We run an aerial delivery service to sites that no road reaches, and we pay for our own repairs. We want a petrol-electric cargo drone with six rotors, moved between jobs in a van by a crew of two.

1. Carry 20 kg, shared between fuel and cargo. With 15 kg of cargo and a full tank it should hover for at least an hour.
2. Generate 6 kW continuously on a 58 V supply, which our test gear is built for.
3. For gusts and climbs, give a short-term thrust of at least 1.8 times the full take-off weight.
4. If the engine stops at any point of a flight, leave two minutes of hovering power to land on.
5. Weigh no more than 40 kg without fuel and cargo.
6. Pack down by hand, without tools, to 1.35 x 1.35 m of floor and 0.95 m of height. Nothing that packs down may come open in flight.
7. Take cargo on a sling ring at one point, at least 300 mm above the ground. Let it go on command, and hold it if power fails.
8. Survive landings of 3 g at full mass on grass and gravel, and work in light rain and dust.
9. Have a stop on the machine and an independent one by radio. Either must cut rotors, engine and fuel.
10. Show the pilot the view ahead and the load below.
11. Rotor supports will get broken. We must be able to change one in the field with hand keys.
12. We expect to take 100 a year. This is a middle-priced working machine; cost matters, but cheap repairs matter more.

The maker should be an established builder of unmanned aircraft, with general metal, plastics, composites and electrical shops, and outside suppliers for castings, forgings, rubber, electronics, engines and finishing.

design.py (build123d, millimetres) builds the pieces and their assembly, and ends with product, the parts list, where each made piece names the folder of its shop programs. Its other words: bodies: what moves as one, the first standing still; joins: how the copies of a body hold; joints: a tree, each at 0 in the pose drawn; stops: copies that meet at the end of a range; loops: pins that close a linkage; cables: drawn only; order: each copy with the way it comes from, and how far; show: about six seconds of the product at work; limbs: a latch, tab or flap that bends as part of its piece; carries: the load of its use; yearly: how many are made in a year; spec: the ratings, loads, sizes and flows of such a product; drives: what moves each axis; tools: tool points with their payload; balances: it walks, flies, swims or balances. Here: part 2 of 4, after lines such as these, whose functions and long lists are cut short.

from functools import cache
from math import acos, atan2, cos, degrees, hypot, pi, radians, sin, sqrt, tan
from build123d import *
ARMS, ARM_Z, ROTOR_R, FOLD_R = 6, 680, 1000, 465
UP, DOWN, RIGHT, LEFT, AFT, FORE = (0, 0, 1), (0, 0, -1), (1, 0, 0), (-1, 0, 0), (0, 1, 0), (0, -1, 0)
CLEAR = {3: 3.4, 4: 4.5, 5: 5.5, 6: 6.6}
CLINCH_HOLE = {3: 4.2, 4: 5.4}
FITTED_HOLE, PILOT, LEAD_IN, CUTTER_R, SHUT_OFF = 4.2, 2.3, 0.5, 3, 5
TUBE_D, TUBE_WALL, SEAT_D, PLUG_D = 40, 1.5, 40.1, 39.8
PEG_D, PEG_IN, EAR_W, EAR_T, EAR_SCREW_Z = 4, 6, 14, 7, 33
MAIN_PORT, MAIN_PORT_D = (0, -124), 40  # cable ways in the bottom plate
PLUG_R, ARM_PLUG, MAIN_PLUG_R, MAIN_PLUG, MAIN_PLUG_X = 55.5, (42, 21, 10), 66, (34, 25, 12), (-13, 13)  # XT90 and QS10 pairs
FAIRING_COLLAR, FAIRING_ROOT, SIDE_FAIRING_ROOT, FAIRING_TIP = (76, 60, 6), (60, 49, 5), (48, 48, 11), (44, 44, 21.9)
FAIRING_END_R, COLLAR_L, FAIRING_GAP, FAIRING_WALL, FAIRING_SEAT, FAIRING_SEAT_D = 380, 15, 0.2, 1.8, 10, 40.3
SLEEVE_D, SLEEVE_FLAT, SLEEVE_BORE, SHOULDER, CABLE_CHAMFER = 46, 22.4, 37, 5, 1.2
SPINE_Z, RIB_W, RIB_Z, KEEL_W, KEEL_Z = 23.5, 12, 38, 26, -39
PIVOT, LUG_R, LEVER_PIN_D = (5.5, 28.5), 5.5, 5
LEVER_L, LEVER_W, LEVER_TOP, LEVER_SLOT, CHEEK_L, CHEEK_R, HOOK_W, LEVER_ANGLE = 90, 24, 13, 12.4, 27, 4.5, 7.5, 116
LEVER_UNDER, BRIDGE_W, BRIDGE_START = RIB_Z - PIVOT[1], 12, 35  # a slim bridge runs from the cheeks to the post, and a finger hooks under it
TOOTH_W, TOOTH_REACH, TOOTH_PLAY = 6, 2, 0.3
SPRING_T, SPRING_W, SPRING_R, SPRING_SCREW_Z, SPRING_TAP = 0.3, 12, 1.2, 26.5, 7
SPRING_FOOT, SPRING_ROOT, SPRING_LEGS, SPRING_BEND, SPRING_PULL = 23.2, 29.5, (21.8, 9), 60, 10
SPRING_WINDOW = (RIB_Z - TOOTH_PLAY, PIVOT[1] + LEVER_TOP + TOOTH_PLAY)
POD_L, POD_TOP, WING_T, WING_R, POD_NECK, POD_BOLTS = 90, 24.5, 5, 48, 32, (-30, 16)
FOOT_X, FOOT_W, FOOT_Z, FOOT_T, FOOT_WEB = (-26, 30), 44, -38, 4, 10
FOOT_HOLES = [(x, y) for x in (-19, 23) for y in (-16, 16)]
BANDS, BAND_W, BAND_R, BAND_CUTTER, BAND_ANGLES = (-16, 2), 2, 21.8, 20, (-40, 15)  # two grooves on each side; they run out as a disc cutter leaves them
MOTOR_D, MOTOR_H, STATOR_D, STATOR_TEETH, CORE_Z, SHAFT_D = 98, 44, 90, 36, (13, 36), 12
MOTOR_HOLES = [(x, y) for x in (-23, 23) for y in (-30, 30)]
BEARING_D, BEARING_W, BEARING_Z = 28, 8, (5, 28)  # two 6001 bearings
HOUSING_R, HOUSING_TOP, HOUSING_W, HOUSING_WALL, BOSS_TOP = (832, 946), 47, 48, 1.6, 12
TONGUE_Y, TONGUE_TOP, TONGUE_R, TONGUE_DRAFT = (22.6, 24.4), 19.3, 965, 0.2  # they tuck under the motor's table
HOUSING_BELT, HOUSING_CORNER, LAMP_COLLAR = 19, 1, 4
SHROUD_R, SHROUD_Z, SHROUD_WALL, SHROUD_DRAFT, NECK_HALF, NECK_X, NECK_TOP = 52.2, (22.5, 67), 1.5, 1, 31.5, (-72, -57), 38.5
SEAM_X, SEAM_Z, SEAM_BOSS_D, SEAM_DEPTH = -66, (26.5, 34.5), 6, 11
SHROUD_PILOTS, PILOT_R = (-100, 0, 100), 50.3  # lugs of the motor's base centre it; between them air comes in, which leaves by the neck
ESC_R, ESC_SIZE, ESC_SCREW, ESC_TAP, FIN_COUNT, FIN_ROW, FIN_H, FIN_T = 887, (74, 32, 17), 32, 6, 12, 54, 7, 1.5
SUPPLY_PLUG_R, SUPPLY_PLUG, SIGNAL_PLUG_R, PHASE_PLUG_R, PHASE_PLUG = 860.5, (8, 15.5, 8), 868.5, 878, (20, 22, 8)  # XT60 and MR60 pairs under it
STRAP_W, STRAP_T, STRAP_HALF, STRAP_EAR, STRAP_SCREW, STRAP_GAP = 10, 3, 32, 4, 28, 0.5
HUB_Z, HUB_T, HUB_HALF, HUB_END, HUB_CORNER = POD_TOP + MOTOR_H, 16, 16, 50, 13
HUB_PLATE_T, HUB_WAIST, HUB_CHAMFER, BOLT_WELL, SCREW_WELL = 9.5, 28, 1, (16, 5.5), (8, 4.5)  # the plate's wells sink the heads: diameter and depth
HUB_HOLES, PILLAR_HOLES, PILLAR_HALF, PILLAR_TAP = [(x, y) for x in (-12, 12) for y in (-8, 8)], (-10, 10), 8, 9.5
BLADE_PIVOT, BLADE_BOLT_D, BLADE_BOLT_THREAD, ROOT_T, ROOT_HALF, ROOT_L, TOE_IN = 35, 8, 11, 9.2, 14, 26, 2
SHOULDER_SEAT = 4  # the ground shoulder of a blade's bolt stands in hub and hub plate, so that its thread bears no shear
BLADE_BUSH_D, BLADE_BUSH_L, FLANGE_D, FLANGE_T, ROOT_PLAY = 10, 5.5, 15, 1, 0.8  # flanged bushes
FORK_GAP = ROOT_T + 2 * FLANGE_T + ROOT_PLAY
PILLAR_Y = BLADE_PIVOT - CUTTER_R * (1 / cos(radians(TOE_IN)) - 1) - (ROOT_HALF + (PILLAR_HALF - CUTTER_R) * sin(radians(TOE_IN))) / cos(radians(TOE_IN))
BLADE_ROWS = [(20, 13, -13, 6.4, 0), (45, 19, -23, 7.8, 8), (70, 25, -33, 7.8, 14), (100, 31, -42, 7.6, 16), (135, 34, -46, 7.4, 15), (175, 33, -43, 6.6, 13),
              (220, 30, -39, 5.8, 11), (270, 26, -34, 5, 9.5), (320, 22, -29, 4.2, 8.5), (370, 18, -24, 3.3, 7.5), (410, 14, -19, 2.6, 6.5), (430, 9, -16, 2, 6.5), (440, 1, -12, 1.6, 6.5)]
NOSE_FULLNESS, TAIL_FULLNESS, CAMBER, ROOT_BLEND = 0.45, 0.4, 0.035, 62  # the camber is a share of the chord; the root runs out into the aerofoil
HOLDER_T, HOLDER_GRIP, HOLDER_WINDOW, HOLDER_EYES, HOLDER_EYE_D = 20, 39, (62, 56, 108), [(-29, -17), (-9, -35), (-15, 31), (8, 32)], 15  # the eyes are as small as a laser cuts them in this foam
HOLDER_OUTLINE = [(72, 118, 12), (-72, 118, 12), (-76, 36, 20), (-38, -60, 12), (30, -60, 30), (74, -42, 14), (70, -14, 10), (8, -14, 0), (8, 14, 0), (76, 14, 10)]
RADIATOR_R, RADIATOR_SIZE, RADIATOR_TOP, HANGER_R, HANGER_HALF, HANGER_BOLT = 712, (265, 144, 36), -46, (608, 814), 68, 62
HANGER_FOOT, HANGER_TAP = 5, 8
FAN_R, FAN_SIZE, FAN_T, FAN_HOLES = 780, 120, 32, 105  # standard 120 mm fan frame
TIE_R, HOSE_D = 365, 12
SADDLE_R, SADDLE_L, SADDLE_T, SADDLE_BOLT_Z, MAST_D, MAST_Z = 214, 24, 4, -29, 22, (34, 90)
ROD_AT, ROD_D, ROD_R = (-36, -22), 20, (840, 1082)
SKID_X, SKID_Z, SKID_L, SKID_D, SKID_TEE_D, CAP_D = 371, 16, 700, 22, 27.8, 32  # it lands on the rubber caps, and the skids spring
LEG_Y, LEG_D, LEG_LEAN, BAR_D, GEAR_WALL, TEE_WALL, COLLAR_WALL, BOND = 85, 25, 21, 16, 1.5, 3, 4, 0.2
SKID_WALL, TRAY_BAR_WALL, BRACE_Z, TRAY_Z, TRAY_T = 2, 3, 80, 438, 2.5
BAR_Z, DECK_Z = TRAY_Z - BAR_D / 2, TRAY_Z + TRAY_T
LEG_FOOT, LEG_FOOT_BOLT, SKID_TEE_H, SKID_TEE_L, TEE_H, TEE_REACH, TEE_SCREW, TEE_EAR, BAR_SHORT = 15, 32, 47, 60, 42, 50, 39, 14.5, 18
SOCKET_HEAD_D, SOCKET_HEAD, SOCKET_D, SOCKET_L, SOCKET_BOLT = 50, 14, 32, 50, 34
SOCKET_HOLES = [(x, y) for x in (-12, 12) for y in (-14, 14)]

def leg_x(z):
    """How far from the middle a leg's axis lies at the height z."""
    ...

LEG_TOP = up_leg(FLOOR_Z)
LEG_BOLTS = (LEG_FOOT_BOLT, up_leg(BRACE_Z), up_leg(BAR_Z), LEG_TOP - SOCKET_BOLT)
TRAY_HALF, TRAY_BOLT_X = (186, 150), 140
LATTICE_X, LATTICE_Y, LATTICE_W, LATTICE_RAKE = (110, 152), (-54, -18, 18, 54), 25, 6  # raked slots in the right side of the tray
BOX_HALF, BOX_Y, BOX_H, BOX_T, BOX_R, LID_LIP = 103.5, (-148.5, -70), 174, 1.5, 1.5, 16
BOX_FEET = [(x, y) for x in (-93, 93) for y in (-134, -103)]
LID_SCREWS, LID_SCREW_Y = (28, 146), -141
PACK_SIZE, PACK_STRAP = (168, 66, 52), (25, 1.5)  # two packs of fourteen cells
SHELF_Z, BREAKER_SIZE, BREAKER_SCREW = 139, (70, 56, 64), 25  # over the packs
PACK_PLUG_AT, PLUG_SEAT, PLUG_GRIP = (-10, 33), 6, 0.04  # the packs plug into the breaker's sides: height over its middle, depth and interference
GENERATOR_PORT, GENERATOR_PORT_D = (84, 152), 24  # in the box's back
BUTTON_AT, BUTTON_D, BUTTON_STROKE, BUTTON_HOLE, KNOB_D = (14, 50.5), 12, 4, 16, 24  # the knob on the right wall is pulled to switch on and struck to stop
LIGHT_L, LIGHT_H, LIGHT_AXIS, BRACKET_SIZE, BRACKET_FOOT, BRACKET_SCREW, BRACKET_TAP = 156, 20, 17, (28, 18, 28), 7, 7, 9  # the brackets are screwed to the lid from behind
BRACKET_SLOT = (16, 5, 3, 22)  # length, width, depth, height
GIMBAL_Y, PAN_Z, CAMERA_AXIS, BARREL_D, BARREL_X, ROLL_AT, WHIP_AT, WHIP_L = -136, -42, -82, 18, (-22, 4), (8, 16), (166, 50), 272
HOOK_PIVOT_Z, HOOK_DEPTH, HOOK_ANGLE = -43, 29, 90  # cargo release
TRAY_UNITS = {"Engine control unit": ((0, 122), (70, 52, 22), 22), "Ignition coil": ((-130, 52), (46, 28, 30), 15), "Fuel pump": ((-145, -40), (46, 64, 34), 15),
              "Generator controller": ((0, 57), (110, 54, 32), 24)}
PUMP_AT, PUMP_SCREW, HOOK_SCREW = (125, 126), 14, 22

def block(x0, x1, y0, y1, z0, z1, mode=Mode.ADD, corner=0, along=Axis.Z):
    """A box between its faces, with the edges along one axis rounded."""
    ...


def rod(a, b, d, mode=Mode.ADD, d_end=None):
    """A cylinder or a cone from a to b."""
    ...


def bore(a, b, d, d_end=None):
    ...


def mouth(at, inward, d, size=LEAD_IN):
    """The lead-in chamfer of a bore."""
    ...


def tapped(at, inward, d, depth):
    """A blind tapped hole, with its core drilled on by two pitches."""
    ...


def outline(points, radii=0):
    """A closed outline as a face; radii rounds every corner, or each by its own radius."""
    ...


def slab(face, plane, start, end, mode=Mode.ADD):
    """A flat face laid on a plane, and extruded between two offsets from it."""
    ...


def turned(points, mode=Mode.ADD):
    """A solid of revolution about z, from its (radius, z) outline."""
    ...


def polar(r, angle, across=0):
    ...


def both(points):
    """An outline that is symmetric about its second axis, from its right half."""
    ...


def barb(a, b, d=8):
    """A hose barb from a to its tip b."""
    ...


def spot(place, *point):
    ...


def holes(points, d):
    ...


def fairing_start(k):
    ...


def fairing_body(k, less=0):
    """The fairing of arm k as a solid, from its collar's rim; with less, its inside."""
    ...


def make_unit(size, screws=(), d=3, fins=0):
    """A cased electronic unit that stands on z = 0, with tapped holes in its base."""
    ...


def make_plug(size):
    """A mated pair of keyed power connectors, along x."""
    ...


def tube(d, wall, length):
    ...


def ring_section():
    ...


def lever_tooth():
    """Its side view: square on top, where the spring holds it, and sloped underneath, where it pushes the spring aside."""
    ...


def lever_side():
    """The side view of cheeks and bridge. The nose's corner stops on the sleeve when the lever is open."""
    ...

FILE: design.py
def make_latch_lever():
    """About its pivot. The hooks in its cheeks draw the catch pin past centre."""
    with BuildPart() as lever:
        slab(lever_side(), Plane.XZ, -LEVER_W / 2, LEVER_W / 2)
        slab(lever_tooth(), Plane.XZ, -TOOTH_W / 2, TOOTH_W / 2)
        block(-LEVER_L, 10, -LEVER_SLOT / 2, LEVER_SLOT / 2, -10, LEVER_UNDER, Mode.SUBTRACT)
        for side in (-1, 1):
            block(-LEVER_L, -BRIDGE_START, side * BRIDGE_W / 2, side * LEVER_W, 0, LEVER_TOP, Mode.SUBTRACT)
        bore((0, -LEVER_W, 0), (0, LEVER_W, 0), LEVER_PIN_D)
        mouth((0, LEVER_W / 2, 0), (0, -1, 0), LEVER_PIN_D)
    return lever.part


def make_safety_spring():
    """It stands against the post's end face, x = 0; the thumb tab leans away from the lever."""
    (upright, tab), lean = SPRING_LEGS, radians(SPRING_BEND)
    knee, along, across = Vector(-SPRING_T / 2, SPRING_FOOT + upright), Vector(-sin(lean), cos(lean)), Vector(cos(lean), sin(lean)) * SPRING_T / 2
    mitre, tip, half = Vector(1, tan(lean / 2)) * SPRING_T / 2, knee + along * tab, TOOTH_W / 2 + TOOTH_PLAY
    edge = [Vector(0, SPRING_FOOT), knee + mitre, tip + across, tip - across, knee - mitre, Vector(-SPRING_T, SPRING_FOOT)]
    with BuildPart() as spring:
        slab(outline([(p.X, p.Y) for p in edge], [0, SPRING_R + SPRING_T, 0, 0, SPRING_R, 0]), Plane.XZ, -SPRING_W / 2, SPRING_W / 2)
        bore((-1, 0, SPRING_SCREW_Z), (1, 0, SPRING_SCREW_Z), CLEAR[3])
        block(-1, 1, -half, half, *SPRING_WINDOW, Mode.SUBTRACT, TOOTH_PLAY, Axis.X)
    return spring.part


def pod_section(hole=SEAT_D):
    wing = POD_TOP - WING_T
    with BuildSketch() as section:
        ring_section()
        add(outline(both([(POD_NECK / 2, 0), (POD_NECK / 2, wing), (WING_R, wing), (WING_R, POD_TOP)])))
        add(outline(both([(FOOT_W / 2, FOOT_Z), (FOOT_W / 2, FOOT_Z + FOOT_T), (FOOT_WEB / 2, FOOT_Z + FOOT_T), (FOOT_WEB / 2, 0)])))
        Circle(hole / 2, mode=Mode.SUBTRACT)
    return section.sketch


def make_motor_pod():
    (x0, x1), y, end = FOOT_X, FOOT_W / 2, POD_L / 2
    foot = [(x1, y), (x1 - 14, y), ((x0 + x1) / 2, y - 7), (x0 + 14, y), (x0, y)]
    with BuildPart() as pod:
        slab(pod_section(), Plane.YZ, -end, end)
        turned([(WING_R, POD_TOP - WING_T), (2 * WING_R, POD_TOP - WING_T), (2 * WING_R, POD_TOP), (WING_R, POD_TOP)], Mode.SUBTRACT)
        with BuildSketch(Plane.XY.offset(FOOT_Z)):
            Rectangle(2 * POD_L, 2 * FOOT_W)
            add(outline(foot + [(u, -v) for u, v in reversed(foot)], [5, 5, 12, 5, 5] * 2), mode=Mode.SUBTRACT)
        extrude(amount=-FOOT_Z - SPINE_Z, mode=Mode.SUBTRACT)
        with BuildSketch(*[Plane.YZ.offset(x - BAND_W / 2) for x in BANDS]):
            for start in (BAND_ANGLES[0], 180 - BAND_ANGLES[1]):
                SlotArc(Edge.make_circle(BAND_R + BAND_CUTTER / 2, start_angle=start, end_angle=start + BAND_ANGLES[1] - BAND_ANGLES[0]), BAND_CUTTER)
        extrude(amount=BAND_W, dir=(1, 0, 0), mode=Mode.SUBTRACT)
        mouth((-end, 0, 0), (1, 0, 0), SEAT_D)
        for x in POD_BOLTS:
            bore((x, -SLEEVE_D, 0), (x, SLEEVE_D, 0), FITTED_HOLE)
        for u, v in MOTOR_HOLES:
            bore((u, v, POD_TOP - WING_T), (u, v, POD_TOP), CLEAR[4])
        for u, v in FOOT_HOLES:
            bore((u, v, FOOT_Z), (u, v, FOOT_Z + FOOT_T), 3)
    return pod.part


def toothed(d, root, count, gap):
    """A stator lamination as a face."""
    points = []
    for k in range(count):
        a = 360 * k / count
        points += [polar(root / 2, a, gap / 2), polar(sqrt(d * d - gap * gap) / 2 - 0.2, a, gap / 2), polar(sqrt(d * d - gap * gap) / 2 - 0.2, a + 360 / count, -gap / 2), polar(root / 2, a + 360 / count, -gap / 2)]
    return outline(points)


def make_motor_stator():
    """Base, bearing tower and toothed laminations."""
    seat, (low, high), (z0, z1) = BEARING_D / 2, BEARING_Z, CORE_Z
    with BuildPart() as stator:
        slab(toothed(STATOR_D, 68, STATOR_TEETH, 2), Plane.XY, z0, z1)
        bore((0, 0, z0), (0, 0, z1), 62)
        for angle in SHROUD_PILOTS:
            rod((*polar(PILOT_R - 5, angle), 2), (*polar(PILOT_R - 5, angle), 6), 10)
        turned([(seat, 0), (44, 0), (48, 6), (18, 6), (18, z0 + 7), (31, z0 + 7), (31, z1 - 7), (18, z1 - 7), (18, high + BEARING_W), (seat, high + BEARING_W), (seat, high),
                (seat - 1.5, high), (seat - 1.5, low + BEARING_W), (seat, low + BEARING_W)])
        for x, y in MOTOR_HOLES:
            bore((x, y, 0), (x, y, 6), 4)
    return stator.part


def make_motor_winding():
    """The coil ends that lie on each face of the laminations."""
    with BuildPart() as winding:
        turned([(33, 0), (43, 0), (43, 2), (41.5, 3.5), (34.5, 3.5), (33, 2)])
    return winding.part


def make_motor_bearing():
    r, s, w = SHAFT_D / 2 + 0.02, BEARING_D / 2, BEARING_W
    with BuildPart() as bearing:
        turned([(r, 0), (8.5, 0), (8.5, 0.6), (12, 0.6), (12, 0), (s, 0), (s, w), (12, w), (12, w - 0.6), (8.5, w - 0.6), (8.5, w), (r, w)])
    return bearing.part


def make_motor_rotor():
    """Bell, magnet ring, shaft and its retaining washer."""
    r, gap, shaft, top = MOTOR_D / 2, STATOR_D / 2 + 0.4, SHAFT_D / 2, BEARING_Z[1] + BEARING_W + 0.05
    with BuildPart() as rotor:
        turned([(0, 1), (4.5, 1), (4.5, 3.4), (8, 3.4), (8, BEARING_Z[0] - 0.05), (shaft, BEARING_Z[0] - 0.05), (shaft, top), (8, top), (8, MOTOR_H - 7), (20, MOTOR_H - 7),
                (22, MOTOR_H - 3), (r - 1.8, MOTOR_H - 3), (r - 1.8, CORE_Z[1] + 1), (gap, CORE_Z[1] + 1), (gap, CORE_Z[0] - 1), (r - 1.8, CORE_Z[0] - 1), (r - 1.8, 7), (r, 7),
                (r, MOTOR_H - 4.6), (r - 0.6, MOTOR_H - 4), (r, MOTOR_H - 3.4), (r, MOTOR_H - 1.5), (r - 1.5, MOTOR_H), (shaft, MOTOR_H), (shaft, MOTOR_H + 3), (0, MOTOR_H + 3)])
        for k in range(10):
            x, y = polar(r - 5, 36 * k)
            if abs(x) > 20:
                rod((x, y, MOTOR_H), (x, y, MOTOR_H + 1), 4.4, d_end=3)
        for x, y in HUB_HOLES:
            bore((x, y, MOTOR_H - 7), (x, y, MOTOR_H), 4)
    return rotor.part


def make_hub():
    top = HUB_T + FORK_GAP
    with BuildPart() as hub:
        with BuildSketch():
            RectangleRounded(2 * HUB_HALF, 2 * HUB_END, HUB_CORNER)
        extrude(amount=HUB_T)
        block(-PILLAR_HALF, PILLAR_HALF, -PILLAR_Y, PILLAR_Y, HUB_T, top, corner=CUTTER_R)
        bore((0, 0, 0), (0, 0, top), SHAFT_D)
        mouth((0, 0, 0), (0, 0, 1), SHAFT_D)
        for x, y in HUB_HOLES:
            bore((x, y, 0), (x, y, HUB_T), CLEAR[4])
        for side in (-1, 1):
            bore((0, side * BLADE_PIVOT, 0), (0, side * BLADE_PIVOT, HUB_T), 6)
            bore((0, side * BLADE_PIVOT, HUB_T - SHOULDER_SEAT), (0, side * BLADE_PIVOT, HUB_T), BLADE_BOLT_D)
        for y in PILLAR_HOLES:
            tapped((0, y, top), (0, 0, -1), 4, PILLAR_TAP)
    return hub.part


def make_hub_plate():
    half = [(HUB_HALF, -HUB_END), (HUB_HALF, -22), (HUB_WAIST / 2, -12), (HUB_WAIST / 2, 12), (HUB_HALF, 22), (HUB_HALF, HUB_END)]
    with BuildPart() as plate:
        slab(outline(both(half), [HUB_CORNER, 30, 30, 30, 30, HUB_CORNER] * 2), Plane.XY, 0, HUB_PLATE_T)
        chamfer(plate.faces().sort_by(Axis.Z)[-1].edges(), HUB_CHAMFER)
        for ys, d, (well, depth) in (((-BLADE_PIVOT, BLADE_PIVOT), BLADE_BOLT_D, BOLT_WELL), (PILLAR_HOLES, CLEAR[4], SCREW_WELL)):
            with Locations(*[(0, y, HUB_PLATE_T) for y in ys]):
                CounterBoreHole(d / 2, well / 2, depth)
    return plate.part


def blade_section(span, lead, trail, thick, pitch, hand):
    """A cambered aerofoil, sheared to its pitch."""
    points = []
    for k in range(17):
        a = 2 * pi * k / 16
        y = (lead + trail) / 2 + (lead - trail) / 2 * cos(a)
        fullness = 1 + NOSE_FULLNESS * cos(a) + TAIL_FULLNESS * sin(a / 2) ** 32
        points.append(Vector(span, hand * y, y * tan(radians(pitch)) + 0.46 * thick * sin(a) * fullness + CAMBER * (lead - trail) * sin(a) ** 2))
    return Face(Wire([Edge.make_spline(points[:9]), Edge.make_spline(points[8:])]))


@cache
def make_blade(hand):
    """Along x from its pivot; hand 1, the right hand, lifts when it turns anticlockwise."""
    half, face = ROOT_HALF, ROOT_T / 2
    blend = [Plane.YZ.offset(x) * Pos(0, z) * Face.make_rect(wide, high) for x, z, wide, high in ((ROOT_L, 0, 2 * half, ROOT_T), (ROOT_BLEND, 1.8, 8, 2))]
    with BuildPart() as blade:
        slab(outline([(-half, -half), (ROOT_L, -half), (ROOT_L, half), (-half, half)], [half - 0.1, 0, 0, half - 0.1]), Plane.XY, -face, face)
        loft(blend)
        loft([blade_section(*row, hand) for row in BLADE_ROWS])
        bore((0, 0, -face), (0, 0, face), BLADE_BUSH_D)
    return blade.part


def make_blade_holder():
    """Flat, as it is cut: y up the arm's z."""
    half, sill, lintel = HOLDER_WINDOW
    with BuildPart() as holder:
        with BuildSketch():
            add(outline([(x, y) for x, y, _ in HOLDER_OUTLINE], [r for _, _, r in HOLDER_OUTLINE]))
            add(outline(both([(half, sill), (half, lintel)]), 4), mode=Mode.SUBTRACT)
            holes([(0, 0)], HOLDER_GRIP)
            holes(HOLDER_EYES, HOLDER_EYE_D)
        extrude(amount=HOLDER_T)
    return holder.part


SEAM_BOSS_X = ROTOR_R + SEAM_X - HOUSING_R[0]


def neck_y(z):
    """Where the inside of the shroud's neck lies at the height z."""
    return NECK_HALF - SHROUD_WALL - (z - SHROUD_Z[0]) * tan(radians(SHROUD_DRAFT))


def shroud_body(inset=0):
    """The shroud as a solid, about the rotor's axis; with inset, its inside, which is open toward the housing."""
    (low, top), (end, knee), draft = SHROUD_Z, NECK_X, tan(radians(SHROUD_DRAFT))

    def plan(z):
        less = inset + (z - low) * draft
        r, half = SHROUD_R - less, NECK_HALF - less
        slant = atan2(NECK_HALF, knee) - acos(SHROUD_R / hypot(knee, NECK_HALF))
        touch, corner = Vector(r * cos(slant), r * sin(slant)), Vector((r - half * sin(slant)) / cos(slant), half)
        rim = [touch, corner, Vector(end - 5, half)]
        rim += [Vector(p.X, -p.Y) for p in reversed(rim)]
        return Pos(0, 0, z) * Face(Wire([Edge.make_three_point_arc(rim[-1], (r, 0), touch), *[Edge.make_line(a, b) for a, b in zip(rim, rim[1:])]]))

    back = -SHROUD_R + (top - low) * draft + inset
    side = [(SHROUD_R, low), (SHROUD_R, top - inset), (back, top - inset), (knee + 1 + inset, NECK_TOP), (end + (NECK_TOP - low) * tan(radians(SHUT_OFF)) - 2 * inset, NECK_TOP), (end - 2 * inset, low)]
    with BuildPart() as solid:
        loft([plan(low), plan(top)])
        slab(outline(side), Plane.XZ, -SHROUD_R - 1, SHROUD_R + 1, Mode.INTERSECT)
        turned([(SHROUD_R - inset, top), (hypot(knee, NECK_HALF) - 2 - inset, NECK_TOP), (2 * SHROUD_R, NECK_TOP), (2 * SHROUD_R, top)], Mode.SUBTRACT)
        if inset:
            rod((0, 0, top - 2 * inset), (0, 0, top), 2 * (SHROUD_R - inset - (top - low) * draft) - 0.4)
    return solid.part


def seam_holes():
    """The mouths of the neck's four screw holes, and their way in."""
    return [((SEAM_X, side * (neck_y(z) + SHROUD_WALL), z), (0, -side, 0)) for side in (-1, 1) for z in SEAM_Z]


def make_motor_shroud():
    with BuildPart() as shroud:
        add(shroud_body())
        add(shroud_body(SHROUD_WALL), mode=Mode.SUBTRACT)
        for at, inward in seam_holes():
            bore(Vector(at) - Vector(inward), Vector(at) + Vector(inward) * 2 * SHROUD_WALL, CLEAR[3])
    return shroud.part


def housing_body():
    """From its inner end, with its rim just over the tube's axis."""
    length, half, top, middle = HOUSING_R[1] - HOUSING_R[0], HOUSING_W / 2, HOUSING_TOP, ESC_R - HOUSING_R[0]
    section = both([(half, STRAP_GAP), (half - 0.4, HOUSING_BELT), (half - 1.2, HOUSING_BELT + 1), (half - 1.4, 30), (half - 5, top)])
    with BuildPart() as solid:
        slab(outline(section, [0] * 4 + [4] * 2 + [0] * 4), Plane.YZ, 0, length)
        slab(housing_side(), Plane.XZ, -30, 30, Mode.INTERSECT)
        notch = both([(FIN_ROW / 2, top - FIN_H), (FIN_ROW / 2 + FIN_H * tan(radians(SHUT_OFF)), top)])
        slab(Pos(middle, 0) * outline(notch), Plane.XZ, -half, half, Mode.SUBTRACT)
        for way in (-1, 1):
            rod((STRAP_W / 2, way * STRAP_SCREW, STRAP_GAP), (STRAP_W / 2, way * STRAP_SCREW, BOSS_TOP), 6.4, d_end=6)
            loft([Pos(STRAP_W / 2, way * (half + 0.5), z) * Face.make_rect(w, 3) for z, w in ((STRAP_GAP, 2), (BOSS_TOP, 1.6))])
            (near, far), tip = TONGUE_Y, TONGUE_R - HOUSING_R[0]
            loft([Pos(0, 0, z) * outline([(u, way * v) for u, v in ((length - 6, near + less), (tip - less, near + less), (tip - less, far - less), (length - 6, far - less))])
                  for z, less in ((STRAP_GAP, 0), (TONGUE_TOP, TONGUE_DRAFT))])
            for z in SEAM_Z:
                rod((SEAM_BOSS_X, way * (half - 3.5), z), (SEAM_BOSS_X, way * (neck_y(z) - 0.05), z), SEAM_BOSS_D + 0.3, d_end=SEAM_BOSS_D)
    return solid.part


def housing_side(inset=0):
    length, top = HOUSING_R[1] - HOUSING_R[0], HOUSING_TOP - inset
    points = [(inset, STRAP_GAP), (length - inset, STRAP_GAP), (length - inset - 2, 33 - inset / 2), (length - 20 - inset / 3, top), (16 + inset / 3, top), (inset + 2, 34 - inset / 2)]
    return outline(points, [0, 0] + [5 - inset] * 4)


def housing_hollow():
    half, top = HOUSING_W / 2 - HOUSING_WALL, HOUSING_TOP - HOUSING_WALL
    with BuildPart() as solid:
        slab(housing_side(HOUSING_WALL), Plane.XZ, -30, 30)
        slab(outline(both([(half, STRAP_GAP), (half - 1.5, 27), (half - 5.1, top + 2)])), Plane.YZ, 0, HOUSING_R[1] - HOUSING_R[0], Mode.INTERSECT)
        flanks = solid.faces().filter_by(lambda face: abs(face.normal_at().Y) > 0.5)
        fillet([edge for edge in flanks.edges() if edge.center().Z > 2 * STRAP_GAP], HOUSING_CORNER)
    return solid.part


def seam_pins():
    """The cores of the holes in the bosses that the shroud is screwed to."""
    return {way: [Solid.make_cone(PILOT / 2 + 0.1, PILOT / 2 - 0.03, SEAM_DEPTH + 1, Plane((SEAM_BOSS_X, way * (neck_y(z) + 1), z), z_dir=(0, -way, 0))) for z in SEAM_Z] for way in (-1, 1)}


def make_controller_housing():
    length = HOUSING_R[1] - HOUSING_R[0]
    with BuildPart() as housing:
        add(housing_body())
        add(housing_hollow(), mode=Mode.SUBTRACT)
        for pins in seam_pins().values():
            add(pins, mode=Mode.SUBTRACT)
        bore((0, 0, 0), (length, 0, 0), TUBE_D)
        for side in (-1, 1):
            bore((STRAP_W / 2, side * STRAP_SCREW, 0), (STRAP_W / 2, side * STRAP_SCREW, BOSS_TOP), PILOT + 0.2, PILOT - 0.05)
        slab(outline(both([(9.5, 10), (8.5, 31)]), [0, 3, 3, 0]), Plane.YZ, length - 5, length, Mode.SUBTRACT)
        for side in (-1, 1):
            x = ESC_R - HOUSING_R[0] + side * ESC_SCREW
            bore((x, 0, HOUSING_TOP - HOUSING_WALL), (x, 0, HOUSING_TOP), CLEAR[3])
    return housing.part


def make_speed_controller():
    """It hangs under the tips of its fins, z = 0. Its three plugs are drawn mated; their outer halves pull off with the leads"""
    x, y, high = ESC_SIZE[0] / 2, ESC_SIZE[1] / 2, ESC_SIZE[2]
    with BuildPart() as controller:
        block(-x, x, -y, y, -high, -HOUSING_WALL, corner=2, along=Axis.X)
        block(-FIN_ROW / 2, FIN_ROW / 2, -y, y, -FIN_H, 0, Mode.SUBTRACT)
        for k in range(FIN_COUNT):
            u = (k - (FIN_COUNT - 1) / 2) * FIN_ROW / FIN_COUNT
            block(u - FIN_T / 2, u + FIN_T / 2, -y, y, -FIN_H, 0)
        for side in (-1, 1):
            bore((side * ESC_SCREW, 0, 0), (side * ESC_SCREW, 0, -HOUSING_WALL - ESC_TAP), 3)
        add(Pos(SUPPLY_PLUG_R - ESC_R - SUPPLY_PLUG[2] / 2, 0, -high) * Rot(0, 90, 0) * make_plug(SUPPLY_PLUG))
        add(Pos(PHASE_PLUG_R - ESC_R, 0, -high) * Rot(180, 0, 0) * make_plug(PHASE_PLUG))
        block(SIGNAL_PLUG_R - ESC_R - 2.5, SIGNAL_PLUG_R - ESC_R + 2.5, -7, 7, -high - SUPPLY_PLUG[0], -high)
    return controller.part


def make_strap():
    """Half a ring with two ears, flat as it is milled; it closes toward -y."""
    with BuildPart() as strap:
        with BuildSketch() as section:
            Circle(TUBE_D / 2 + STRAP_T)
            Rectangle(2 * STRAP_HALF, 2 * (STRAP_GAP + STRAP_EAR))
            fillet([v for v in section.vertices() if abs(v.X) < STRAP_HALF - 1 and v.Y > 1], CUTTER_R)
            Circle(TUBE_D / 2, mode=Mode.SUBTRACT)
            split(bisect_by=Plane.XZ.offset(-STRAP_GAP), keep=Keep.BOTTOM)
        extrude(amount=STRAP_W)
        for side in (-1, 1):
            bore((side * STRAP_SCREW, 0, STRAP_W / 2), (side * STRAP_SCREW, STRAP_GAP + STRAP_EAR, STRAP_W / 2), CLEAR[3])
    return strap.part


def make_lamp_body():
    with BuildPart() as lamp:
        turned([(16, -14), (PLUG_D / 2 - 0.5, -14), (PLUG_D / 2, -13), (PLUG_D / 2, 0), (22.5, 0), (22.5, LAMP_COLLAR - 1), (21, LAMP_COLLAR), (0, LAMP_COLLAR), (0, 1), (16, 1)])
        for x, y in [(0, 0)] + [polar(11, 60 * k) for k in range(6)]:
            rod((x, y, LAMP_COLLAR), (x, y, LAMP_COLLAR + 4), 6, d_end=3)
    return lamp.part


def make_lamp_lens():
    """A faceted dome."""
    rows = [(0, 20.5), (7, 20.5), (13, 18), (17, 12), (19, 5)]
    with BuildPart() as lens:
        loft([Pos(0, 0, z) * outline([polar(r, 22.5 * k) for k in range(16)]) for z, r in rows], ruled=True)
        turned([(0, 0), (18, 0), (18, 6), (15.5, 12), (10, 15), (0, 17)], Mode.SUBTRACT)
    return lens.part


def make_pod_cap():
    with BuildPart() as cap:
        turned([(17.5, -14), (PLUG_D / 2 - 0.6, -14), (PLUG_D / 2, -13), (PLUG_D / 2, 0), (22.5, 0), (22.5, 2), (21, 3.5), (0, 3.5), (0, 1.5), (17.5, 1.5)])
    return cap.part


def make_radiator_hanger():
    """Flat as it is milled: y up the arm's z."""
    foot = RADIATOR_TOP + HANGER_FOOT
    half = [(HANGER_HALF, RADIATOR_TOP), (HANGER_HALF, foot), (46, foot), (STRAP_HALF, -13), (STRAP_HALF, -STRAP_GAP)]
    with BuildPart() as hanger:
        with BuildSketch():
            add(outline(both(half), [0, 1, 6, 6, 0, 0, 6, 6, 1, 0]))
            Circle(TUBE_D / 2, mode=Mode.SUBTRACT)
            add(outline(both([(39, foot), (31, -25)]), 4), mode=Mode.SUBTRACT)
        extrude(amount=STRAP_W)
        for side in (-1, 1):
            tapped((side * STRAP_SCREW, -STRAP_GAP, STRAP_W / 2), (0, -1, 0), 3, HANGER_TAP)
            bore((side * HANGER_BOLT, RADIATOR_TOP, STRAP_W / 2), (side * HANGER_BOLT, foot, STRAP_W / 2), CLEAR[4])
    return hanger.part


RADIATOR_HOLES = [(r - RADIATOR_R, s * HANGER_BOLT) for r in HANGER_R for s in (-1, 1)]
FAN_CORNERS = [(x * FAN_HOLES / 2, y * FAN_HOLES / 2) for x in (-1, 1) for y in (-1, 1)]
BARB_Y, BARB_Z, BARB_L, RAIL_SCREWS = 21, -10, 16, [(u, z) for u in (-108, 108) for z in (-8, -28)]


def make_radiator():
    """It hangs below z = 0: side rails, two tanks and a finned core."""
    x, y, deep = RADIATOR_SIZE[0] / 2, RADIATOR_SIZE[1] / 2, RADIATOR_SIZE[2]
    with BuildPart() as radiator:
        block(-x, x, -y, y, -deep, 0, corner=8, along=Axis.Y)
        block(-x + 22, x - 22, -y + 15, y - 15, -3, 0, Mode.SUBTRACT)
        for k in range(-6, 7):
            block(-x + 24, x - 24, 7.6 * k - 1, 7.6 * k + 1, -deep, 0, Mode.SUBTRACT)
        for side in (-1, 1):
            block(-12, 12, side * y, side * (y - 5), -2, 0, Mode.SUBTRACT)
            rod((-x + 4, side * BARB_Y, BARB_Z), (-x - BARB_L, side * BARB_Y, BARB_Z), 9)
            rod((-x - 6, side * BARB_Y, BARB_Z), (-x - BARB_L, side * BARB_Y, BARB_Z), HOSE_D + 4)  # the hose's collar
            for u, z in RAIL_SCREWS:
                rod((u, side * y, z), (u, side * (y + 1.5), z), 6, d_end=4)
        for u, v in RADIATOR_HOLES:
            bore((u, v, 0), (u, v, -8), 4)
        for u, v in FAN_CORNERS:
            bore((FAN_R - RADIATOR_R + u, v, -deep), (FAN_R - RADIATOR_R + u, v, 9 - deep), 4)
    return radiator.part


def make_screw_clip():
    """A worm-drive hose clip about z, with its screw's head toward +y."""
    r = HOSE_D / 2 + 2.05
    with BuildPart() as clip:
        turned([(r, -4), (r + 0.8, -4), (r + 0.8, 4), (r, 4)])
        block(r + 0.3, r + 7, -5.5, 5.5, -4.5, 4.5)
        slab(outline([polar(7 / sqrt(3), 60 * k) for k in range(6)]), Plane((r + 4, 0, 0), x_dir=UP, z_dir=AFT), 5, 9)
    return clip.part


def make_fan_frame():
    half = FAN_SIZE / 2
    with BuildPart() as frame:
        block(-half, half, -half, half, 0, FAN_T, corner=6)
        turned([(half + 1, 4), (2 * half, 4), (2 * half, FAN_T - 4), (half + 1, FAN_T - 4)], Mode.SUBTRACT)
        for x, y in FAN_CORNERS:
            rod((x, y, 0), (x, y, FAN_T), 9)
            bore((x, y, 0), (x, y, FAN_T), CLEAR[4])
        bore((0, 0, 0), (0, 0, FAN_T), FAN_SIZE - 4)
        for r in (29, 39, 49):
            turned([(r - 1, 0), (r + 1, 0), (r + 1, 2), (r - 1, 2)])
        block(-half, half, -3, 3, 0, 3)
        block(-3, 3, -half, half, 0, 3)
        turned([(0, 0), (20, 0), (20, 3), (16, 3), (16, 20), (2, 20), (2, 3), (0, 3)])
    return frame.part


def make_fan_impeller():
    with BuildPart() as impeller:
        turned([(0, 3.1), (1.97, 3.1), (1.97, 20.1), (17, 20.1), (17, 5), (20, 5), (20, 24), (0, 24)])
        for k in range(7):
            add(Rot(0, 0, 360 * k / 7) * Pos(37, 0, 14.5) * Rot(35, 0, 0) * Solid.make_box(36, 22, 1.2, Plane((-18.5, -11, -0.6))))
    return impeller.part


def fairing_at(r):
    """Width, height and corner radius of a side arm's fairing at a radius."""
    start = fairing_start(0) + COLLAR_L
    return [u + (v - u) * (r - start) / (FAIRING_END_R - start) for u, v in zip(SIDE_FAIRING_ROOT, FAIRING_TIP)]


def make_hose_tie():
    w, h, corner = fairing_at(TIE_R)
    low = -h / 2 - HOSE_D - 1.5
    with BuildPart() as tie:
        for grown, mode in ((1.3, Mode.ADD), (0, Mode.SUBTRACT)):
            x, z = w / 2 + grown, h / 2 + grown
            slab(outline(both([(x - 8, low - grown), (x, -8), (x, z)]), [7 + grown, 12, corner + grown, corner + grown, 12, 7 + grown]), Plane.YZ, 0, 7, mode)
    return tie.part


def make_antenna_saddle():
    """It straddles a side arm's fairing, and a bolt underneath draws its legs together."""
    half, start = SADDLE_L / 2, fairing_start(0) - SADDLE_R
    w, h, _ = fairing_at(SADDLE_R - half)
    y = w / 2 + SADDLE_T
    with BuildPart() as saddle:
        slab(outline(both([(y, SADDLE_BOLT_Z - 6), (y, h / 2 + SADDLE_T)]), [0, 14, 14, 0]), Plane.YZ, -half, half)
        rod((0, 0, h / 2), (0, 0, MAST_Z[0] + 16), MAST_D + 5)
        add(Pos(start, 0, 0) * fairing_body(0), mode=Mode.SUBTRACT)
        block(-half, half, -w / 2, w / 2, -50, -8, Mode.SUBTRACT)
        bore((0, 0, MAST_Z[0]), (0, 0, MAST_Z[0] + 16), MAST_D + BOND)
        bore((0, 0, h / 2 + 2), (0, 0, MAST_Z[0]), MAST_D - 4)
        bore((-20, 0, EAR_SCREW_Z + 1), (0, 0, EAR_SCREW_Z + 1), 7)
        bore((0, -y, SADDLE_BOLT_Z), (0, y, SADDLE_BOLT_Z), CLEAR[4])
    return saddle.part

def make_antenna_mast():
    with BuildPart() as mast:
        tube(MAST_D, GEAR_WALL, MAST_Z[1] - MAST_Z[0])
    return mast.part


def make_satellite_antenna():
    spigot = MAST_D / 2 - GEAR_WALL - 0.05
    with BuildPart() as antenna:
        turned([(0, -12), (spigot, -12), (spigot, 0), (12.5, 0), (12.5, 6), (12, 7), (12, 50), (12.8, 51), (12.8, 54), (11, 55), (0, 55)])
    return antenna.part


def make_rod_bracket():
    """A sole under the pod's foot, and a web that rises from it to a sleeve beside the pod."""
    (y, z), (x0, x1) = ROD_AT, FOOT_X
    with BuildPart() as bracket:
        block(x0, x1, -10, y - 4, FOOT_Z - 4, FOOT_Z, corner=3)
        block(x0 + 3, x1 - 3, y + 4, y - 4, FOOT_Z, z)
        rod((x0, y, z), (x1, y, z), ROD_D + 5)
        bore((x0, y, z), (x1, y, z), ROD_D + BOND)
        mouth((x1, y, z), LEFT, ROD_D + BOND)
        for u, v in FOOT_HOLES[::2]:
            bore((u, v, FOOT_Z - 4), (u, v, FOOT_Z), CLEAR[3])
    return bracket.part


def make_rod_antenna():
    r, length = ROD_D / 2, ROD_R[1] - ROD_R[0]
    with BuildPart() as antenna:
        turned([(0, 0), (r - 3, 0), (r - 3, 14), (r, 18), (r, length - 2), (r - 2, length), (0, length)])
    return antenna.part


# ======== Landing gear

def make_leg():
    with BuildPart() as leg:
        tube(LEG_D, GEAR_WALL, LEG_TOP - SOCKET_HEAD - LEG_FOOT)
        for u in LEG_BOLTS:
            bore((u - LEG_FOOT, -LEG_D, 0), (u - LEG_FOOT, LEG_D, 0), FITTED_HOLE)
    return leg.part


def make_skid():
    with BuildPart() as skid:
        tube(SKID_D, SKID_WALL, SKID_L)
    return skid.part


def bar_sizes(z):
    """Half the length of the cross bar at the height z, and its holes from its middle."""
    return leg_x(z) - BAR_SHORT, [-TRAY_BOLT_X, TRAY_BOLT_X] if z == BAR_Z else []


@cache
def make_cross_bar(z):
    half, xs = bar_sizes(z)
    with BuildPart() as bar:
        tube(BAR_D, TRAY_BAR_WALL if xs else GEAR_WALL, 2 * half)
        for x in xs:
            bore((half + x, 0, -BAR_D), (half + x, 0, BAR_D), FITTED_HOLE)
    return bar.part


TEE_HALF, CORE_DRAFT = LEG_D / 2 + TEE_WALL + 1, tan(radians(0.6))
LEVEL = Rot(0, LEG_LEAN, 0)


def socket_core(foot, lip, d):
    """The drafted core of a socket that a tube of d is bonded into, with its lead-in."""
    foot, lip = Vector(foot), Vector(lip)
    way, wide = (lip - foot).normalized(), d + BOND + 2 * CORE_DRAFT * (lip - foot).length
    rod(foot, lip - way * LEAD_IN, d + BOND, d_end=wide)
    rod(lip - way * LEAD_IN, lip, wide, d_end=wide + 2 * LEAD_IN)


TEE_EARS = [spot(LEVEL, -TEE_SCREW, 0, side * TEE_EAR) for side in (-1, 1)]
TEE_EAR_T = {1: 3.5, -1: 10}  # under the screws' heads, and where they cut their threads


def tee_half_body(way):
    """The half of a split tee that lies toward way along y. The leg runs along z; the bar leaves level, toward -x."""
    def plan(y):
        less, r = abs(y) * tan(radians(SHUT_OFF)), LEG_D / 2 + TEE_WALL + 1
        lip = [spot(LEVEL, less - TEE_REACH, 0, z) for z in (25, -25)]
        points = [(r, TEE_H / 2 - less), (-r, TEE_H / 2 - less), (-r, 45), *[(x, z) for x, _, z in lip], (-r, -15), (-r, less - TEE_H / 2), (r, less - TEE_H / 2)]
        return Plane.XZ.offset(-y) * outline(points)

    with BuildPart() as half:
        rod((0, 0, -TEE_H / 2), (0, 0, TEE_H / 2), LEG_D + 2 * TEE_WALL)
        rod((0, 0, 0), spot(LEVEL, -TEE_REACH, 0, 0), BAR_D + 2 * TEE_WALL)
        rod((0, 0, 0), (0, way * TEE_HALF, 0), 12, d_end=10)
        ears = Plane(spot(LEVEL, -TEE_SCREW, 0, 0), x_dir=spot(LEVEL, 0, 0, 1), z_dir=(0, way, 0))
        loft([ears.offset(y) * outline(both([(TEE_EAR + 4.5 - less, less - 4.5), (TEE_EAR + 4.5 - less, 4.5 - less)]), 4 - less) for y, less in ((0, 0), (TEE_EAR_T[1], 0.1))])
        for x, _, z in TEE_EARS:
            rod((x, 0, z), (x, way * TEE_EAR_T[way], z), 6.4, d_end=6)
        loft([plan(0), plan(way * TEE_HALF)], mode=Mode.INTERSECT)
    return half.part


@cache
def make_tee_half(way):
    with BuildPart() as half:
        add(tee_half_body(way))
        bore((0, 0, -TEE_H), (0, 0, TEE_H), LEG_D + BOND)
        bore((0, 0, 0), spot(LEVEL, -TEE_REACH, 0, 0), BAR_D + BOND)
        bore((0, 0, 0), (0, way * TEE_HALF, 0), FITTED_HOLE)
        for x, _, z in TEE_EARS:
            bore((x, 0, z), (x, way * TEE_EAR_T[way], z), *([CLEAR[3]] if way > 0 else [PILOT + 0.2, PILOT - 0.05]))
    return half.part


def skid_tee_body():
    """The skid runs along y, the leg up z."""
    half, r = SKID_TEE_L / 2, LEG_D / 2 + TEE_WALL
    with BuildPart() as tee:
        rod((0, -half, 0), (0, half, 0), SKID_TEE_D)
        turned([(0, 0), (SKID_TEE_D / 2 - 0.9, 0), (r - 1, LEG_FOOT - 3), (r, LEG_FOOT), (r, SKID_TEE_H), (0, SKID_TEE_H)])
        for way in (-1, 1):
            loft([Plane.YZ.offset(way * x) * Pos(0, LEG_FOOT_BOLT) * Face.make_rect(2 * (TEE_HALF - less), 10 - 10 * less) for x, less in ((0, 0), (4.5, 0.05))])
    return tee.part


def skid_tee_cores():
    """The skid's two, which meet in the middle, and the leg's, which shuts on them."""
    cores = []
    for way in (-1, 1):
        with BuildPart() as skid:
            socket_core((0, 0, 0), (0, way * SKID_TEE_L / 2, 0), SKID_D)
        cores.append(skid.part)
    with BuildPart() as leg:
        socket_core((0, 0, LEG_FOOT), (0, 0, SKID_TEE_H), LEG_D)
        rod((0, 0, LEG_FOOT), (0, 0, 0), LEG_D - 2, d_end=LEG_D - 5)
        add(cores, mode=Mode.SUBTRACT)
    return cores + [leg.part]


def make_skid_tee():
    with BuildPart() as tee:
        add(skid_tee_body())
        add(skid_tee_cores(), mode=Mode.SUBTRACT)
        bore((0, -TEE_HALF, LEG_FOOT_BOLT), (0, TEE_HALF, LEG_FOOT_BOLT), FITTED_HOLE)
    return tee.part


def make_skid_cap():
    r, tight = CAP_D / 2, SKID_D / 2 - 0.3
    with BuildPart() as cap:
        turned([(tight, -22), (r - 1, -22), (r, -18), (r, 3), (r - 3, 7), (0, 8), (0, 0), (tight, 0)])
    return cap.part


SOCKET_SEAT, SOCKET_BORE, SOCKET_TOP, SOCKET_TAP = LEG_D + 0.1, 20, 10, 7


def make_leg_socket():
    """Turned about z, with its top milled level with the plate; the origin lies in that face."""
    with BuildPart() as socket:
        turned([(SOCKET_BORE / 2, SOCKET_TOP), (SOCKET_HEAD_D / 2, SOCKET_TOP), (SOCKET_HEAD_D / 2, -SOCKET_HEAD), (SOCKET_D / 2, -SOCKET_HEAD), (SOCKET_D / 2, -SOCKET_L),
                (SOCKET_SEAT / 2, -SOCKET_L), (SOCKET_SEAT / 2, -SOCKET_HEAD), (SOCKET_BORE / 2, -SOCKET_HEAD)])
        split(bisect_by=Plane(LEVEL), keep=Keep.BOTTOM)
        mouth((0, 0, -SOCKET_L), (0, 0, 1), SOCKET_SEAT)
        bore((0, -SOCKET_D, -SOCKET_BOLT), (0, SOCKET_D, -SOCKET_BOLT), FITTED_HOLE)
        for x, y in SOCKET_HOLES:
            tapped(spot(LEVEL, x, y, 0), spot(LEVEL, 0, 0, -1), 4, SOCKET_TAP)
    return socket.part


# ======== Tray and front box

def tray_unit_screws():
    units = [(x + s * dx, y) for (x, y), _, dx in TRAY_UNITS.values() for s in (-1, 1)]
    return units + [(t * PUMP_AT[0] + s * PUMP_SCREW, PUMP_AT[1]) for t in (-1, 1) for s in (-1, 1)]


TRAY_BOLTS = [(s * TRAY_BOLT_X, t * LEG_Y) for s in (-1, 1) for t in (-1, 1)]
BRACKET_X = (LIGHT_L + BRACKET_SIZE[0]) / 2
GIMBAL_SCREWS, GIMBAL_TAP = [(s * 16, GIMBAL_Y - 7) for s in (-1, 1)], 9
HOOK_SCREWS = [(0, s * HOOK_SCREW) for s in (-1, 1)]
TRAY_PORT, TRAY_PORT_D = (0, -48), 10  # for the lead of the cargo release


def make_tray():
    (x, y), notch = TRAY_HALF, leg_x(BAR_Z) - TEE_REACH - 4
    half = [(x, -y)]
    for side in (-1, 1):
        half += [(x, side * LEG_Y - 23), (notch, side * LEG_Y - 23), (notch, side * LEG_Y + 23), (x, side * LEG_Y + 23)]
    half += [(x, y)]
    windows = [[(32, -58), (102, -58), (102, 0)], [(32, -44), (96, 9), (32, 62)], [(44, 66), (98, 22), (98, 66)], [(40, 102), (86, 102), (40, 140)], [(56, 140), (96, 107), (96, 140)],
               [(116, -140), (176, -140), (176, -120), (116, -102)], [(28, -136), (78, -136), (78, -102), (28, -102)]]
    with BuildPart() as tray:
        with BuildSketch():
            add(outline(both(half), 5))
            for window in windows:
                for side in (-1, 1):
                    add(outline([(side * u, v) for u, v in window], 4), mode=Mode.SUBTRACT)
            for middle in LATTICE_Y:
                ends = zip(LATTICE_X, (middle + LATTICE_RAKE, middle - LATTICE_RAKE), (1, -1))
                add(outline([(u, v + way * side * LATTICE_W / 2) for u, v, way in ends for side in (1, -1)], 6), mode=Mode.SUBTRACT)
            holes(TRAY_BOLTS + BOX_FEET + tray_unit_screws() + HOOK_SCREWS, CLEAR[4])
            holes(GIMBAL_SCREWS, CLEAR[3])
            holes([(s * WHIP_AT[0], WHIP_AT[1]) for s in (-1, 1)], CLEAR[6])
            holes([TRAY_PORT], TRAY_PORT_D)
        extrude(amount=TRAY_T)
    return tray.part


def channel(half, depth):
    """The section of a sheet folded up on both sides: half its outer width, and the height of its flanges."""
    inner = half - BOX_T
    points = [(-half, depth), (-half, 0), (half, 0), (half, depth), (inner, depth), (inner, BOX_T), (-inner, BOX_T), (-inner, depth)]
    return outline(points, [0, BOX_R + BOX_T, BOX_R + BOX_T, 0, 0, BOX_R, BOX_R, 0])


BOX_DEPTH, BOX_BEND = BOX_Y[1] - BOX_Y[0], BOX_R + BOX_T
PACK_Z = [BOX_T + PACK_SIZE[2] * (k + 0.5) for k in range(2)]
BOX_SCREWS = [(side * BREAKER_SCREW, SHELF_Z) for side in (-1, 1)]


def make_front_box():
    """A folded pan that lies on its back: y up the box from its middle, z toward the nose."""
    half, mid = BOX_HALF, BOX_H / 2
    with BuildPart() as box:
        slab(channel(half, BOX_DEPTH), Plane.XZ, BOX_BEND + 0.5 - mid, mid - BOX_BEND - 0.5)
        slab(channel(mid, BOX_DEPTH), Plane.YZ, BOX_BEND + 0.5 - half, half - BOX_BEND - 0.5)
        for x, y in BOX_FEET:
            bore((x, -mid, BOX_Y[1] - y), (x, BOX_T - mid, BOX_Y[1] - y), CLINCH_HOLE[4])
        for x, y in GIMBAL_SCREWS:
            bore((x, -mid, BOX_Y[1] - y), (x, BOX_T - mid, BOX_Y[1] - y), CLEAR[3])
        for z in LID_SCREWS:
            bore((-half, z - mid, BOX_Y[1] - LID_SCREW_Y), (half, z - mid, BOX_Y[1] - LID_SCREW_Y), CLINCH_HOLE[3])
        for x, z in BOX_SCREWS:
            bore((x, z - mid, 0), (x, z - mid, BOX_T), CLEAR[4])
        for z in PACK_Z:
            for side in (-1, 1):
                x = side * (PACK_SIZE[0] + PACK_STRAP[1]) / 2
                block(x - 1.5, x + 1.5, z - mid - PACK_STRAP[0] / 2 - 0.1, z - mid + PACK_STRAP[0] / 2 + 0.1, 0, BOX_T, Mode.SUBTRACT, 0.5)
        bore((MAIN_PORT[0], mid, BOX_Y[1] - MAIN_PORT[1]), (MAIN_PORT[0], mid - BOX_T, BOX_Y[1] - MAIN_PORT[1]), MAIN_PORT_D)
        for k in range(-2, 3):
            block(-half, half, SHELF_Z - mid + 10 * k - 2.5, SHELF_Z - mid + 10 * k + 2.5, 10, 40, Mode.SUBTRACT, 2.4, Axis.X)
        y, z = SHELF_Z - mid + BUTTON_AT[0], BOX_T + BUTTON_AT[1]
        bore((0, y, z), (half, y, z), BUTTON_HOLE)
        x, y = GENERATOR_PORT[0], GENERATOR_PORT[1] - mid
        bore((x, y, 0), (x, y, BOX_T), GENERATOR_PORT_D)
    return box.part


LID_SLOTS = [(-66, 158, 30), (66, 158, 30), (-12, 60, 22), (80, 62, 18), (-12, 44, 18)]  # x, height, length


def make_box_lid():
    """It lies on its face: y down the box from its middle, z toward the tail."""
    half, mid = BOX_HALF + BOX_T, BOX_H / 2
    with BuildPart() as lid:
        slab(channel(half + 0.1, LID_LIP + 3), Plane.XZ, -mid, mid)
        for z in LID_SCREWS:
            bore((-half - 1, mid - z, LID_SCREW_Y - BOX_Y[0] + BOX_BEND), (half + 1, mid - z, LID_SCREW_Y - BOX_Y[0] + BOX_BEND), CLEAR[3])
        for side in (-1, 1):
            bore((side * BRACKET_X, mid - BRACKET_FOOT - BRACKET_SCREW, 0), (side * BRACKET_X, mid - BRACKET_FOOT - BRACKET_SCREW, BOX_T), CLEAR[4])
        for x, z, length in LID_SLOTS:
            block(x - length / 2, x + length / 2, mid - z - 2, mid - z + 2, 0, BOX_T, Mode.SUBTRACT, 1.9)
    return lid.part


BUTTON_X, KNOB_STUD = BOX_HALF - BOX_T - 0.5, 8


def make_breaker():
    """A case with a socket for a pack in each side, and a neck that brings its button up to the box's wall."""
    (y, z), side, (wide, high) = PACK_PLUG_AT, BREAKER_SIZE[0] / 2, ((size - PLUG_GRIP) / 2 for size in MAIN_PLUG[1:])
    with BuildPart() as breaker:
        add(make_unit(BREAKER_SIZE, (-BREAKER_SCREW, BREAKER_SCREW), 4))
        for way in (-1, 1):
            block(way * (side - PLUG_SEAT), way * side, y - high, y + high, z - wide, z + wide, Mode.SUBTRACT)
        rod((0, *BUTTON_AT), (BUTTON_X, *BUTTON_AT), BUTTON_HOLE + 4)
        bore((BUTTON_X - 4, *BUTTON_AT), (BUTTON_X, *BUTTON_AT), BUTTON_D + 0.1)
        bore((BUTTON_X - 12 - BUTTON_STROKE, *BUTTON_AT), (BUTTON_X - 4, *BUTTON_AT), BUTTON_D + 2.1)
    return breaker.part


def make_breaker_button():
    """Pushed in, which is off."""
    shoulder = BUTTON_X - 4 - BUTTON_STROKE
    with BuildPart() as button:
        rod((shoulder - 8, *BUTTON_AT), (shoulder, *BUTTON_AT), BUTTON_D + 2)
        rod((shoulder, *BUTTON_AT), (BUTTON_X, *BUTTON_AT), BUTTON_D)
        bore((BUTTON_X - KNOB_STUD - 2, *BUTTON_AT), (BUTTON_X, *BUTTON_AT), 6)
    return button.part


def make_stop_knob():
    r, stem = KNOB_D / 2, BUTTON_D / 2
    with BuildPart() as knob:
        turned([(0, -KNOB_STUD), (3, -KNOB_STUD), (3, 0), (stem, 0), (stem, 6), (r, 8), (r, 11), (r - 4, 13), (0, 14)])
    return knob.part


CONTROLLER_BARBS = [((-55, -10, 16), (-71, -10, 16)), ((-42, -27, 16), (-42, -43, 16))]


def make_generator_controller():
    """Its base is a cold plate, with a barb for the coolant's way in and one for its way out."""
    _, size, dx = TRAY_UNITS["Generator controller"]
    with BuildPart() as controller:
        add(make_unit(size, (-dx, dx), 4))
        for foot, tip in CONTROLLER_BARBS:
            barb(foot, tip)
    return controller.part


def make_battery_pack():
    x, y, high = PACK_SIZE[0] / 2, PACK_SIZE[1], PACK_SIZE[2] / 2
    with BuildPart() as pack:
        block(-x, x, -y, 0, -high, high, corner=4, along=Axis.X)
        block(x, x + 11, -y / 2 - 10, -y / 2 + 10, 14, 22)
    return pack.part


def make_battery_strap():
    x, (wide, t) = PACK_SIZE[0] / 2, PACK_STRAP
    with BuildPart() as strap:
        block(-x - t, x + t, -PACK_SIZE[1] - t, BOX_T + t, -wide / 2, wide / 2, corner=t)
        block(-x, x, -PACK_SIZE[1], BOX_T, -wide / 2, wide / 2, Mode.SUBTRACT)
    return strap.part


def make_light_bar():
    x, h = LIGHT_L / 2, LIGHT_H / 2
    with BuildPart() as bar:
        block(-x, x, -9, 9, -h, h, corner=2, along=Axis.X)
        block(-65, 65, -9, -7, -7, 7, Mode.SUBTRACT)
        for side in (-1, 1):
            bore((side * x, 0, 0), (side * (x - 14), 0, 0), 4)
    return bar.part


def make_light_lens():
    with BuildPart() as lens:
        block(-65, 65, -9.5, -7, -7, 7)
    return lens.part


def make_light_bracket():
    x, y, high = BRACKET_SIZE[0] / 2, BRACKET_SIZE[1] / 2, BRACKET_SIZE[2]
    with BuildPart() as bracket:
        block(-x, x, -y, y, 0, high)
        bore((-x, 0, LIGHT_AXIS), (x, 0, LIGHT_AXIS), CLEAR[4])
        tapped((0, y, BRACKET_SCREW), FORE, 4, BRACKET_TAP)
        long, wide, deep, z = BRACKET_SLOT
        block(-long / 2, long / 2, -y, deep - y, z - wide / 2, z + wide / 2, Mode.SUBTRACT, wide / 2 - 0.1, Axis.Y)
    return bracket.part


def make_gimbal_base():
    """A plate on four damper balls, and the pan motor under it."""
    with BuildPart() as base:
        block(-23, 23, -14, 14, -20, 0, corner=7)
        revolve(Plane.XZ * outline([(0, -20), (14, -20), (14, -34), (9, PAN_Z), (0, PAN_Z)], [0, 0, 4, 2, 0]), Axis.Z)
        for x, y in [(x, y) for x in (-16, 16) for y in (-7, 7)]:
            revolve(Pos(x, y) * Plane.XZ.location * outline([(0, -20), (5, -20), (7, -30), (5, -39), (0, -39)], [0, 0, 8, 3, 0]), Axis((x, y, 0), UP))
        journal((0, 0, PAN_Z), UP, Mode.SUBTRACT)
        for x, y in GIMBAL_SCREWS:
            bore((x, y - GIMBAL_Y, 0), (x, y - GIMBAL_Y, -GIMBAL_TAP), 3)
    return base.part


def journal(at, way, mode=Mode.ADD):
    """The shaft of a gimbal motor with its collar, or the room for them."""
    at, way, play = Vector(at), Vector(way), 0.05 * (mode == Mode.SUBTRACT)
    rod(at - way, at + way * 4, 5 + 2 * play, mode)
    rod(at + way * (4 - play), at + way * (6 + play), 8 + 2 * play, mode)


def make_gimbal_yoke():
    """It pans: a thin neck, cranked to the right and back, that carries the roll motor behind the camera."""
    (x, y), z = ROLL_AT, CAMERA_AXIS
    neck = [(0, 0, PAN_Z - 3), (0, 0, PAN_Z - 9), (x, y + 5, PAN_Z - 20), (x, y + 5, z + 6)]
    with BuildPart() as yoke:
        rod((0, 0, PAN_Z - 0.1), (0, 0, PAN_Z - 4), 15, d_end=11)
        with BuildLine() as path:
            FilletPolyline(*neck, radius=6)
        sweep(Face(Wire.make_circle(3.5, Plane(neck[0]))), path.line)
        rod((x, y, z), (x, y + 10, z), 16)
        journal((0, 0, PAN_Z), UP)
        journal((x, y, z), AFT, Mode.SUBTRACT)
    return yoke.part


def make_gimbal_arm():
    """It rolls, and carries the tilt motor beside the camera."""
    (x, y), z, inside = ROLL_AT, CAMERA_AXIS, BARREL_X[1]
    with BuildPart() as arm:
        rod((inside + 0.2, 0, z), (inside + 10, 0, z), 17, d_end=15)
        block(inside + 1, inside + 8, 0, y - 0.2, z - 4, z + 4, corner=2, along=Axis.Y)
        journal((x, y, z), AFT)
        journal((inside, 0, z), RIGHT, Mode.SUBTRACT)
    return arm.part


def make_gimbal_head():
    """The camera, a barrel that tilts about its own axis."""
    (left, right), z = BARREL_X, CAMERA_AXIS
    middle = (left + right) / 2
    with BuildPart() as head:
        rod((left, 0, z), (right, 0, z), BARREL_D)
        fillet(head.faces().sort_by(Axis.X)[0].edges(), 4)
        rod((middle, 0, z), (middle, -BARREL_D / 2 - 3, z), 12)
        journal((right, 0, z), RIGHT)
    return head.part


def make_release_case():
    """Its keeper shuts the hook's mouth."""
    sole, roof = HOOK_PIVOT_Z - 8, HOOK_PIVOT_Z + 21
    with BuildPart() as case:
        block(-15, 15, -32, 32, sole, 0, corner=5)
        block(-4.1, 4.1, -32, 32, sole, roof, Mode.SUBTRACT)
        rod((-15, 0, HOOK_PIVOT_Z), (15, 0, HOOK_PIVOT_Z), 6)
        block(-4.1, 4.1, 18, 28, HOOK_PIVOT_Z - 21, roof, corner=2, along=Axis.X)
        rod((27, -30, -18), (27, 30, -18), 28)  # the gear motor
        for x, y in HOOK_SCREWS:
            bore((x, y, 0), (x, y, -9), 4)
    return case.part


def make_release_hook():
    """About its pivot: the load hangs plumb under it, so that the worm carries none while it is shut. Its tip rises 30 degrees, and falls 60 when it is open."""
    seat, tip = -HOOK_DEPTH, 7 - HOOK_DEPTH
    points = [(7, 7), (-7, 7), (-19, -12), (-19, seat), (-8, seat - 8), (11, seat - 8), (26, tip - 5), (26, tip), (20, tip), (8, seat), (-5, seat), (-10, seat + 5), (-10, -15), (7, -6)]
    with BuildPart() as hook:
        slab(outline(points, 2), Plane.YZ, -4, 4)
        bore((-4, 0, 0), (4, 0, 0), 6.06)
    return hook.part


def make_whip_antenna():
    with BuildPart() as whip:
        turned([(0, 9), (3, 9), (3, 0), (5.5, 0), (5.5, -14), (4, -18), (4, -40), (2.5, -46), (2.5, 70 - WHIP_L), (3.2, 68 - WHIP_L), (3.2, 2 - WHIP_L), (2, -WHIP_L), (0, -WHIP_L)])
    return whip.part


PUMP_BARBS, PUMP_TOP = [(-13, 0), (13, 0), (0, 14)], 50


def make_coolant_pump():
    with BuildPart() as pump:
        turned([(0, 0), (20, 0), (20, 22), (22, 22), (22, 33), (20, 35), (0, 35)])
        for x, y in PUMP_BARBS:
            barb((x, y, 35), (x, y, PUMP_TOP))
        for side in (-1, 1):
            bore((side * PUMP_SCREW, 0, 0), (side * PUMP_SCREW, 0, 8), 4)
    return pump.part
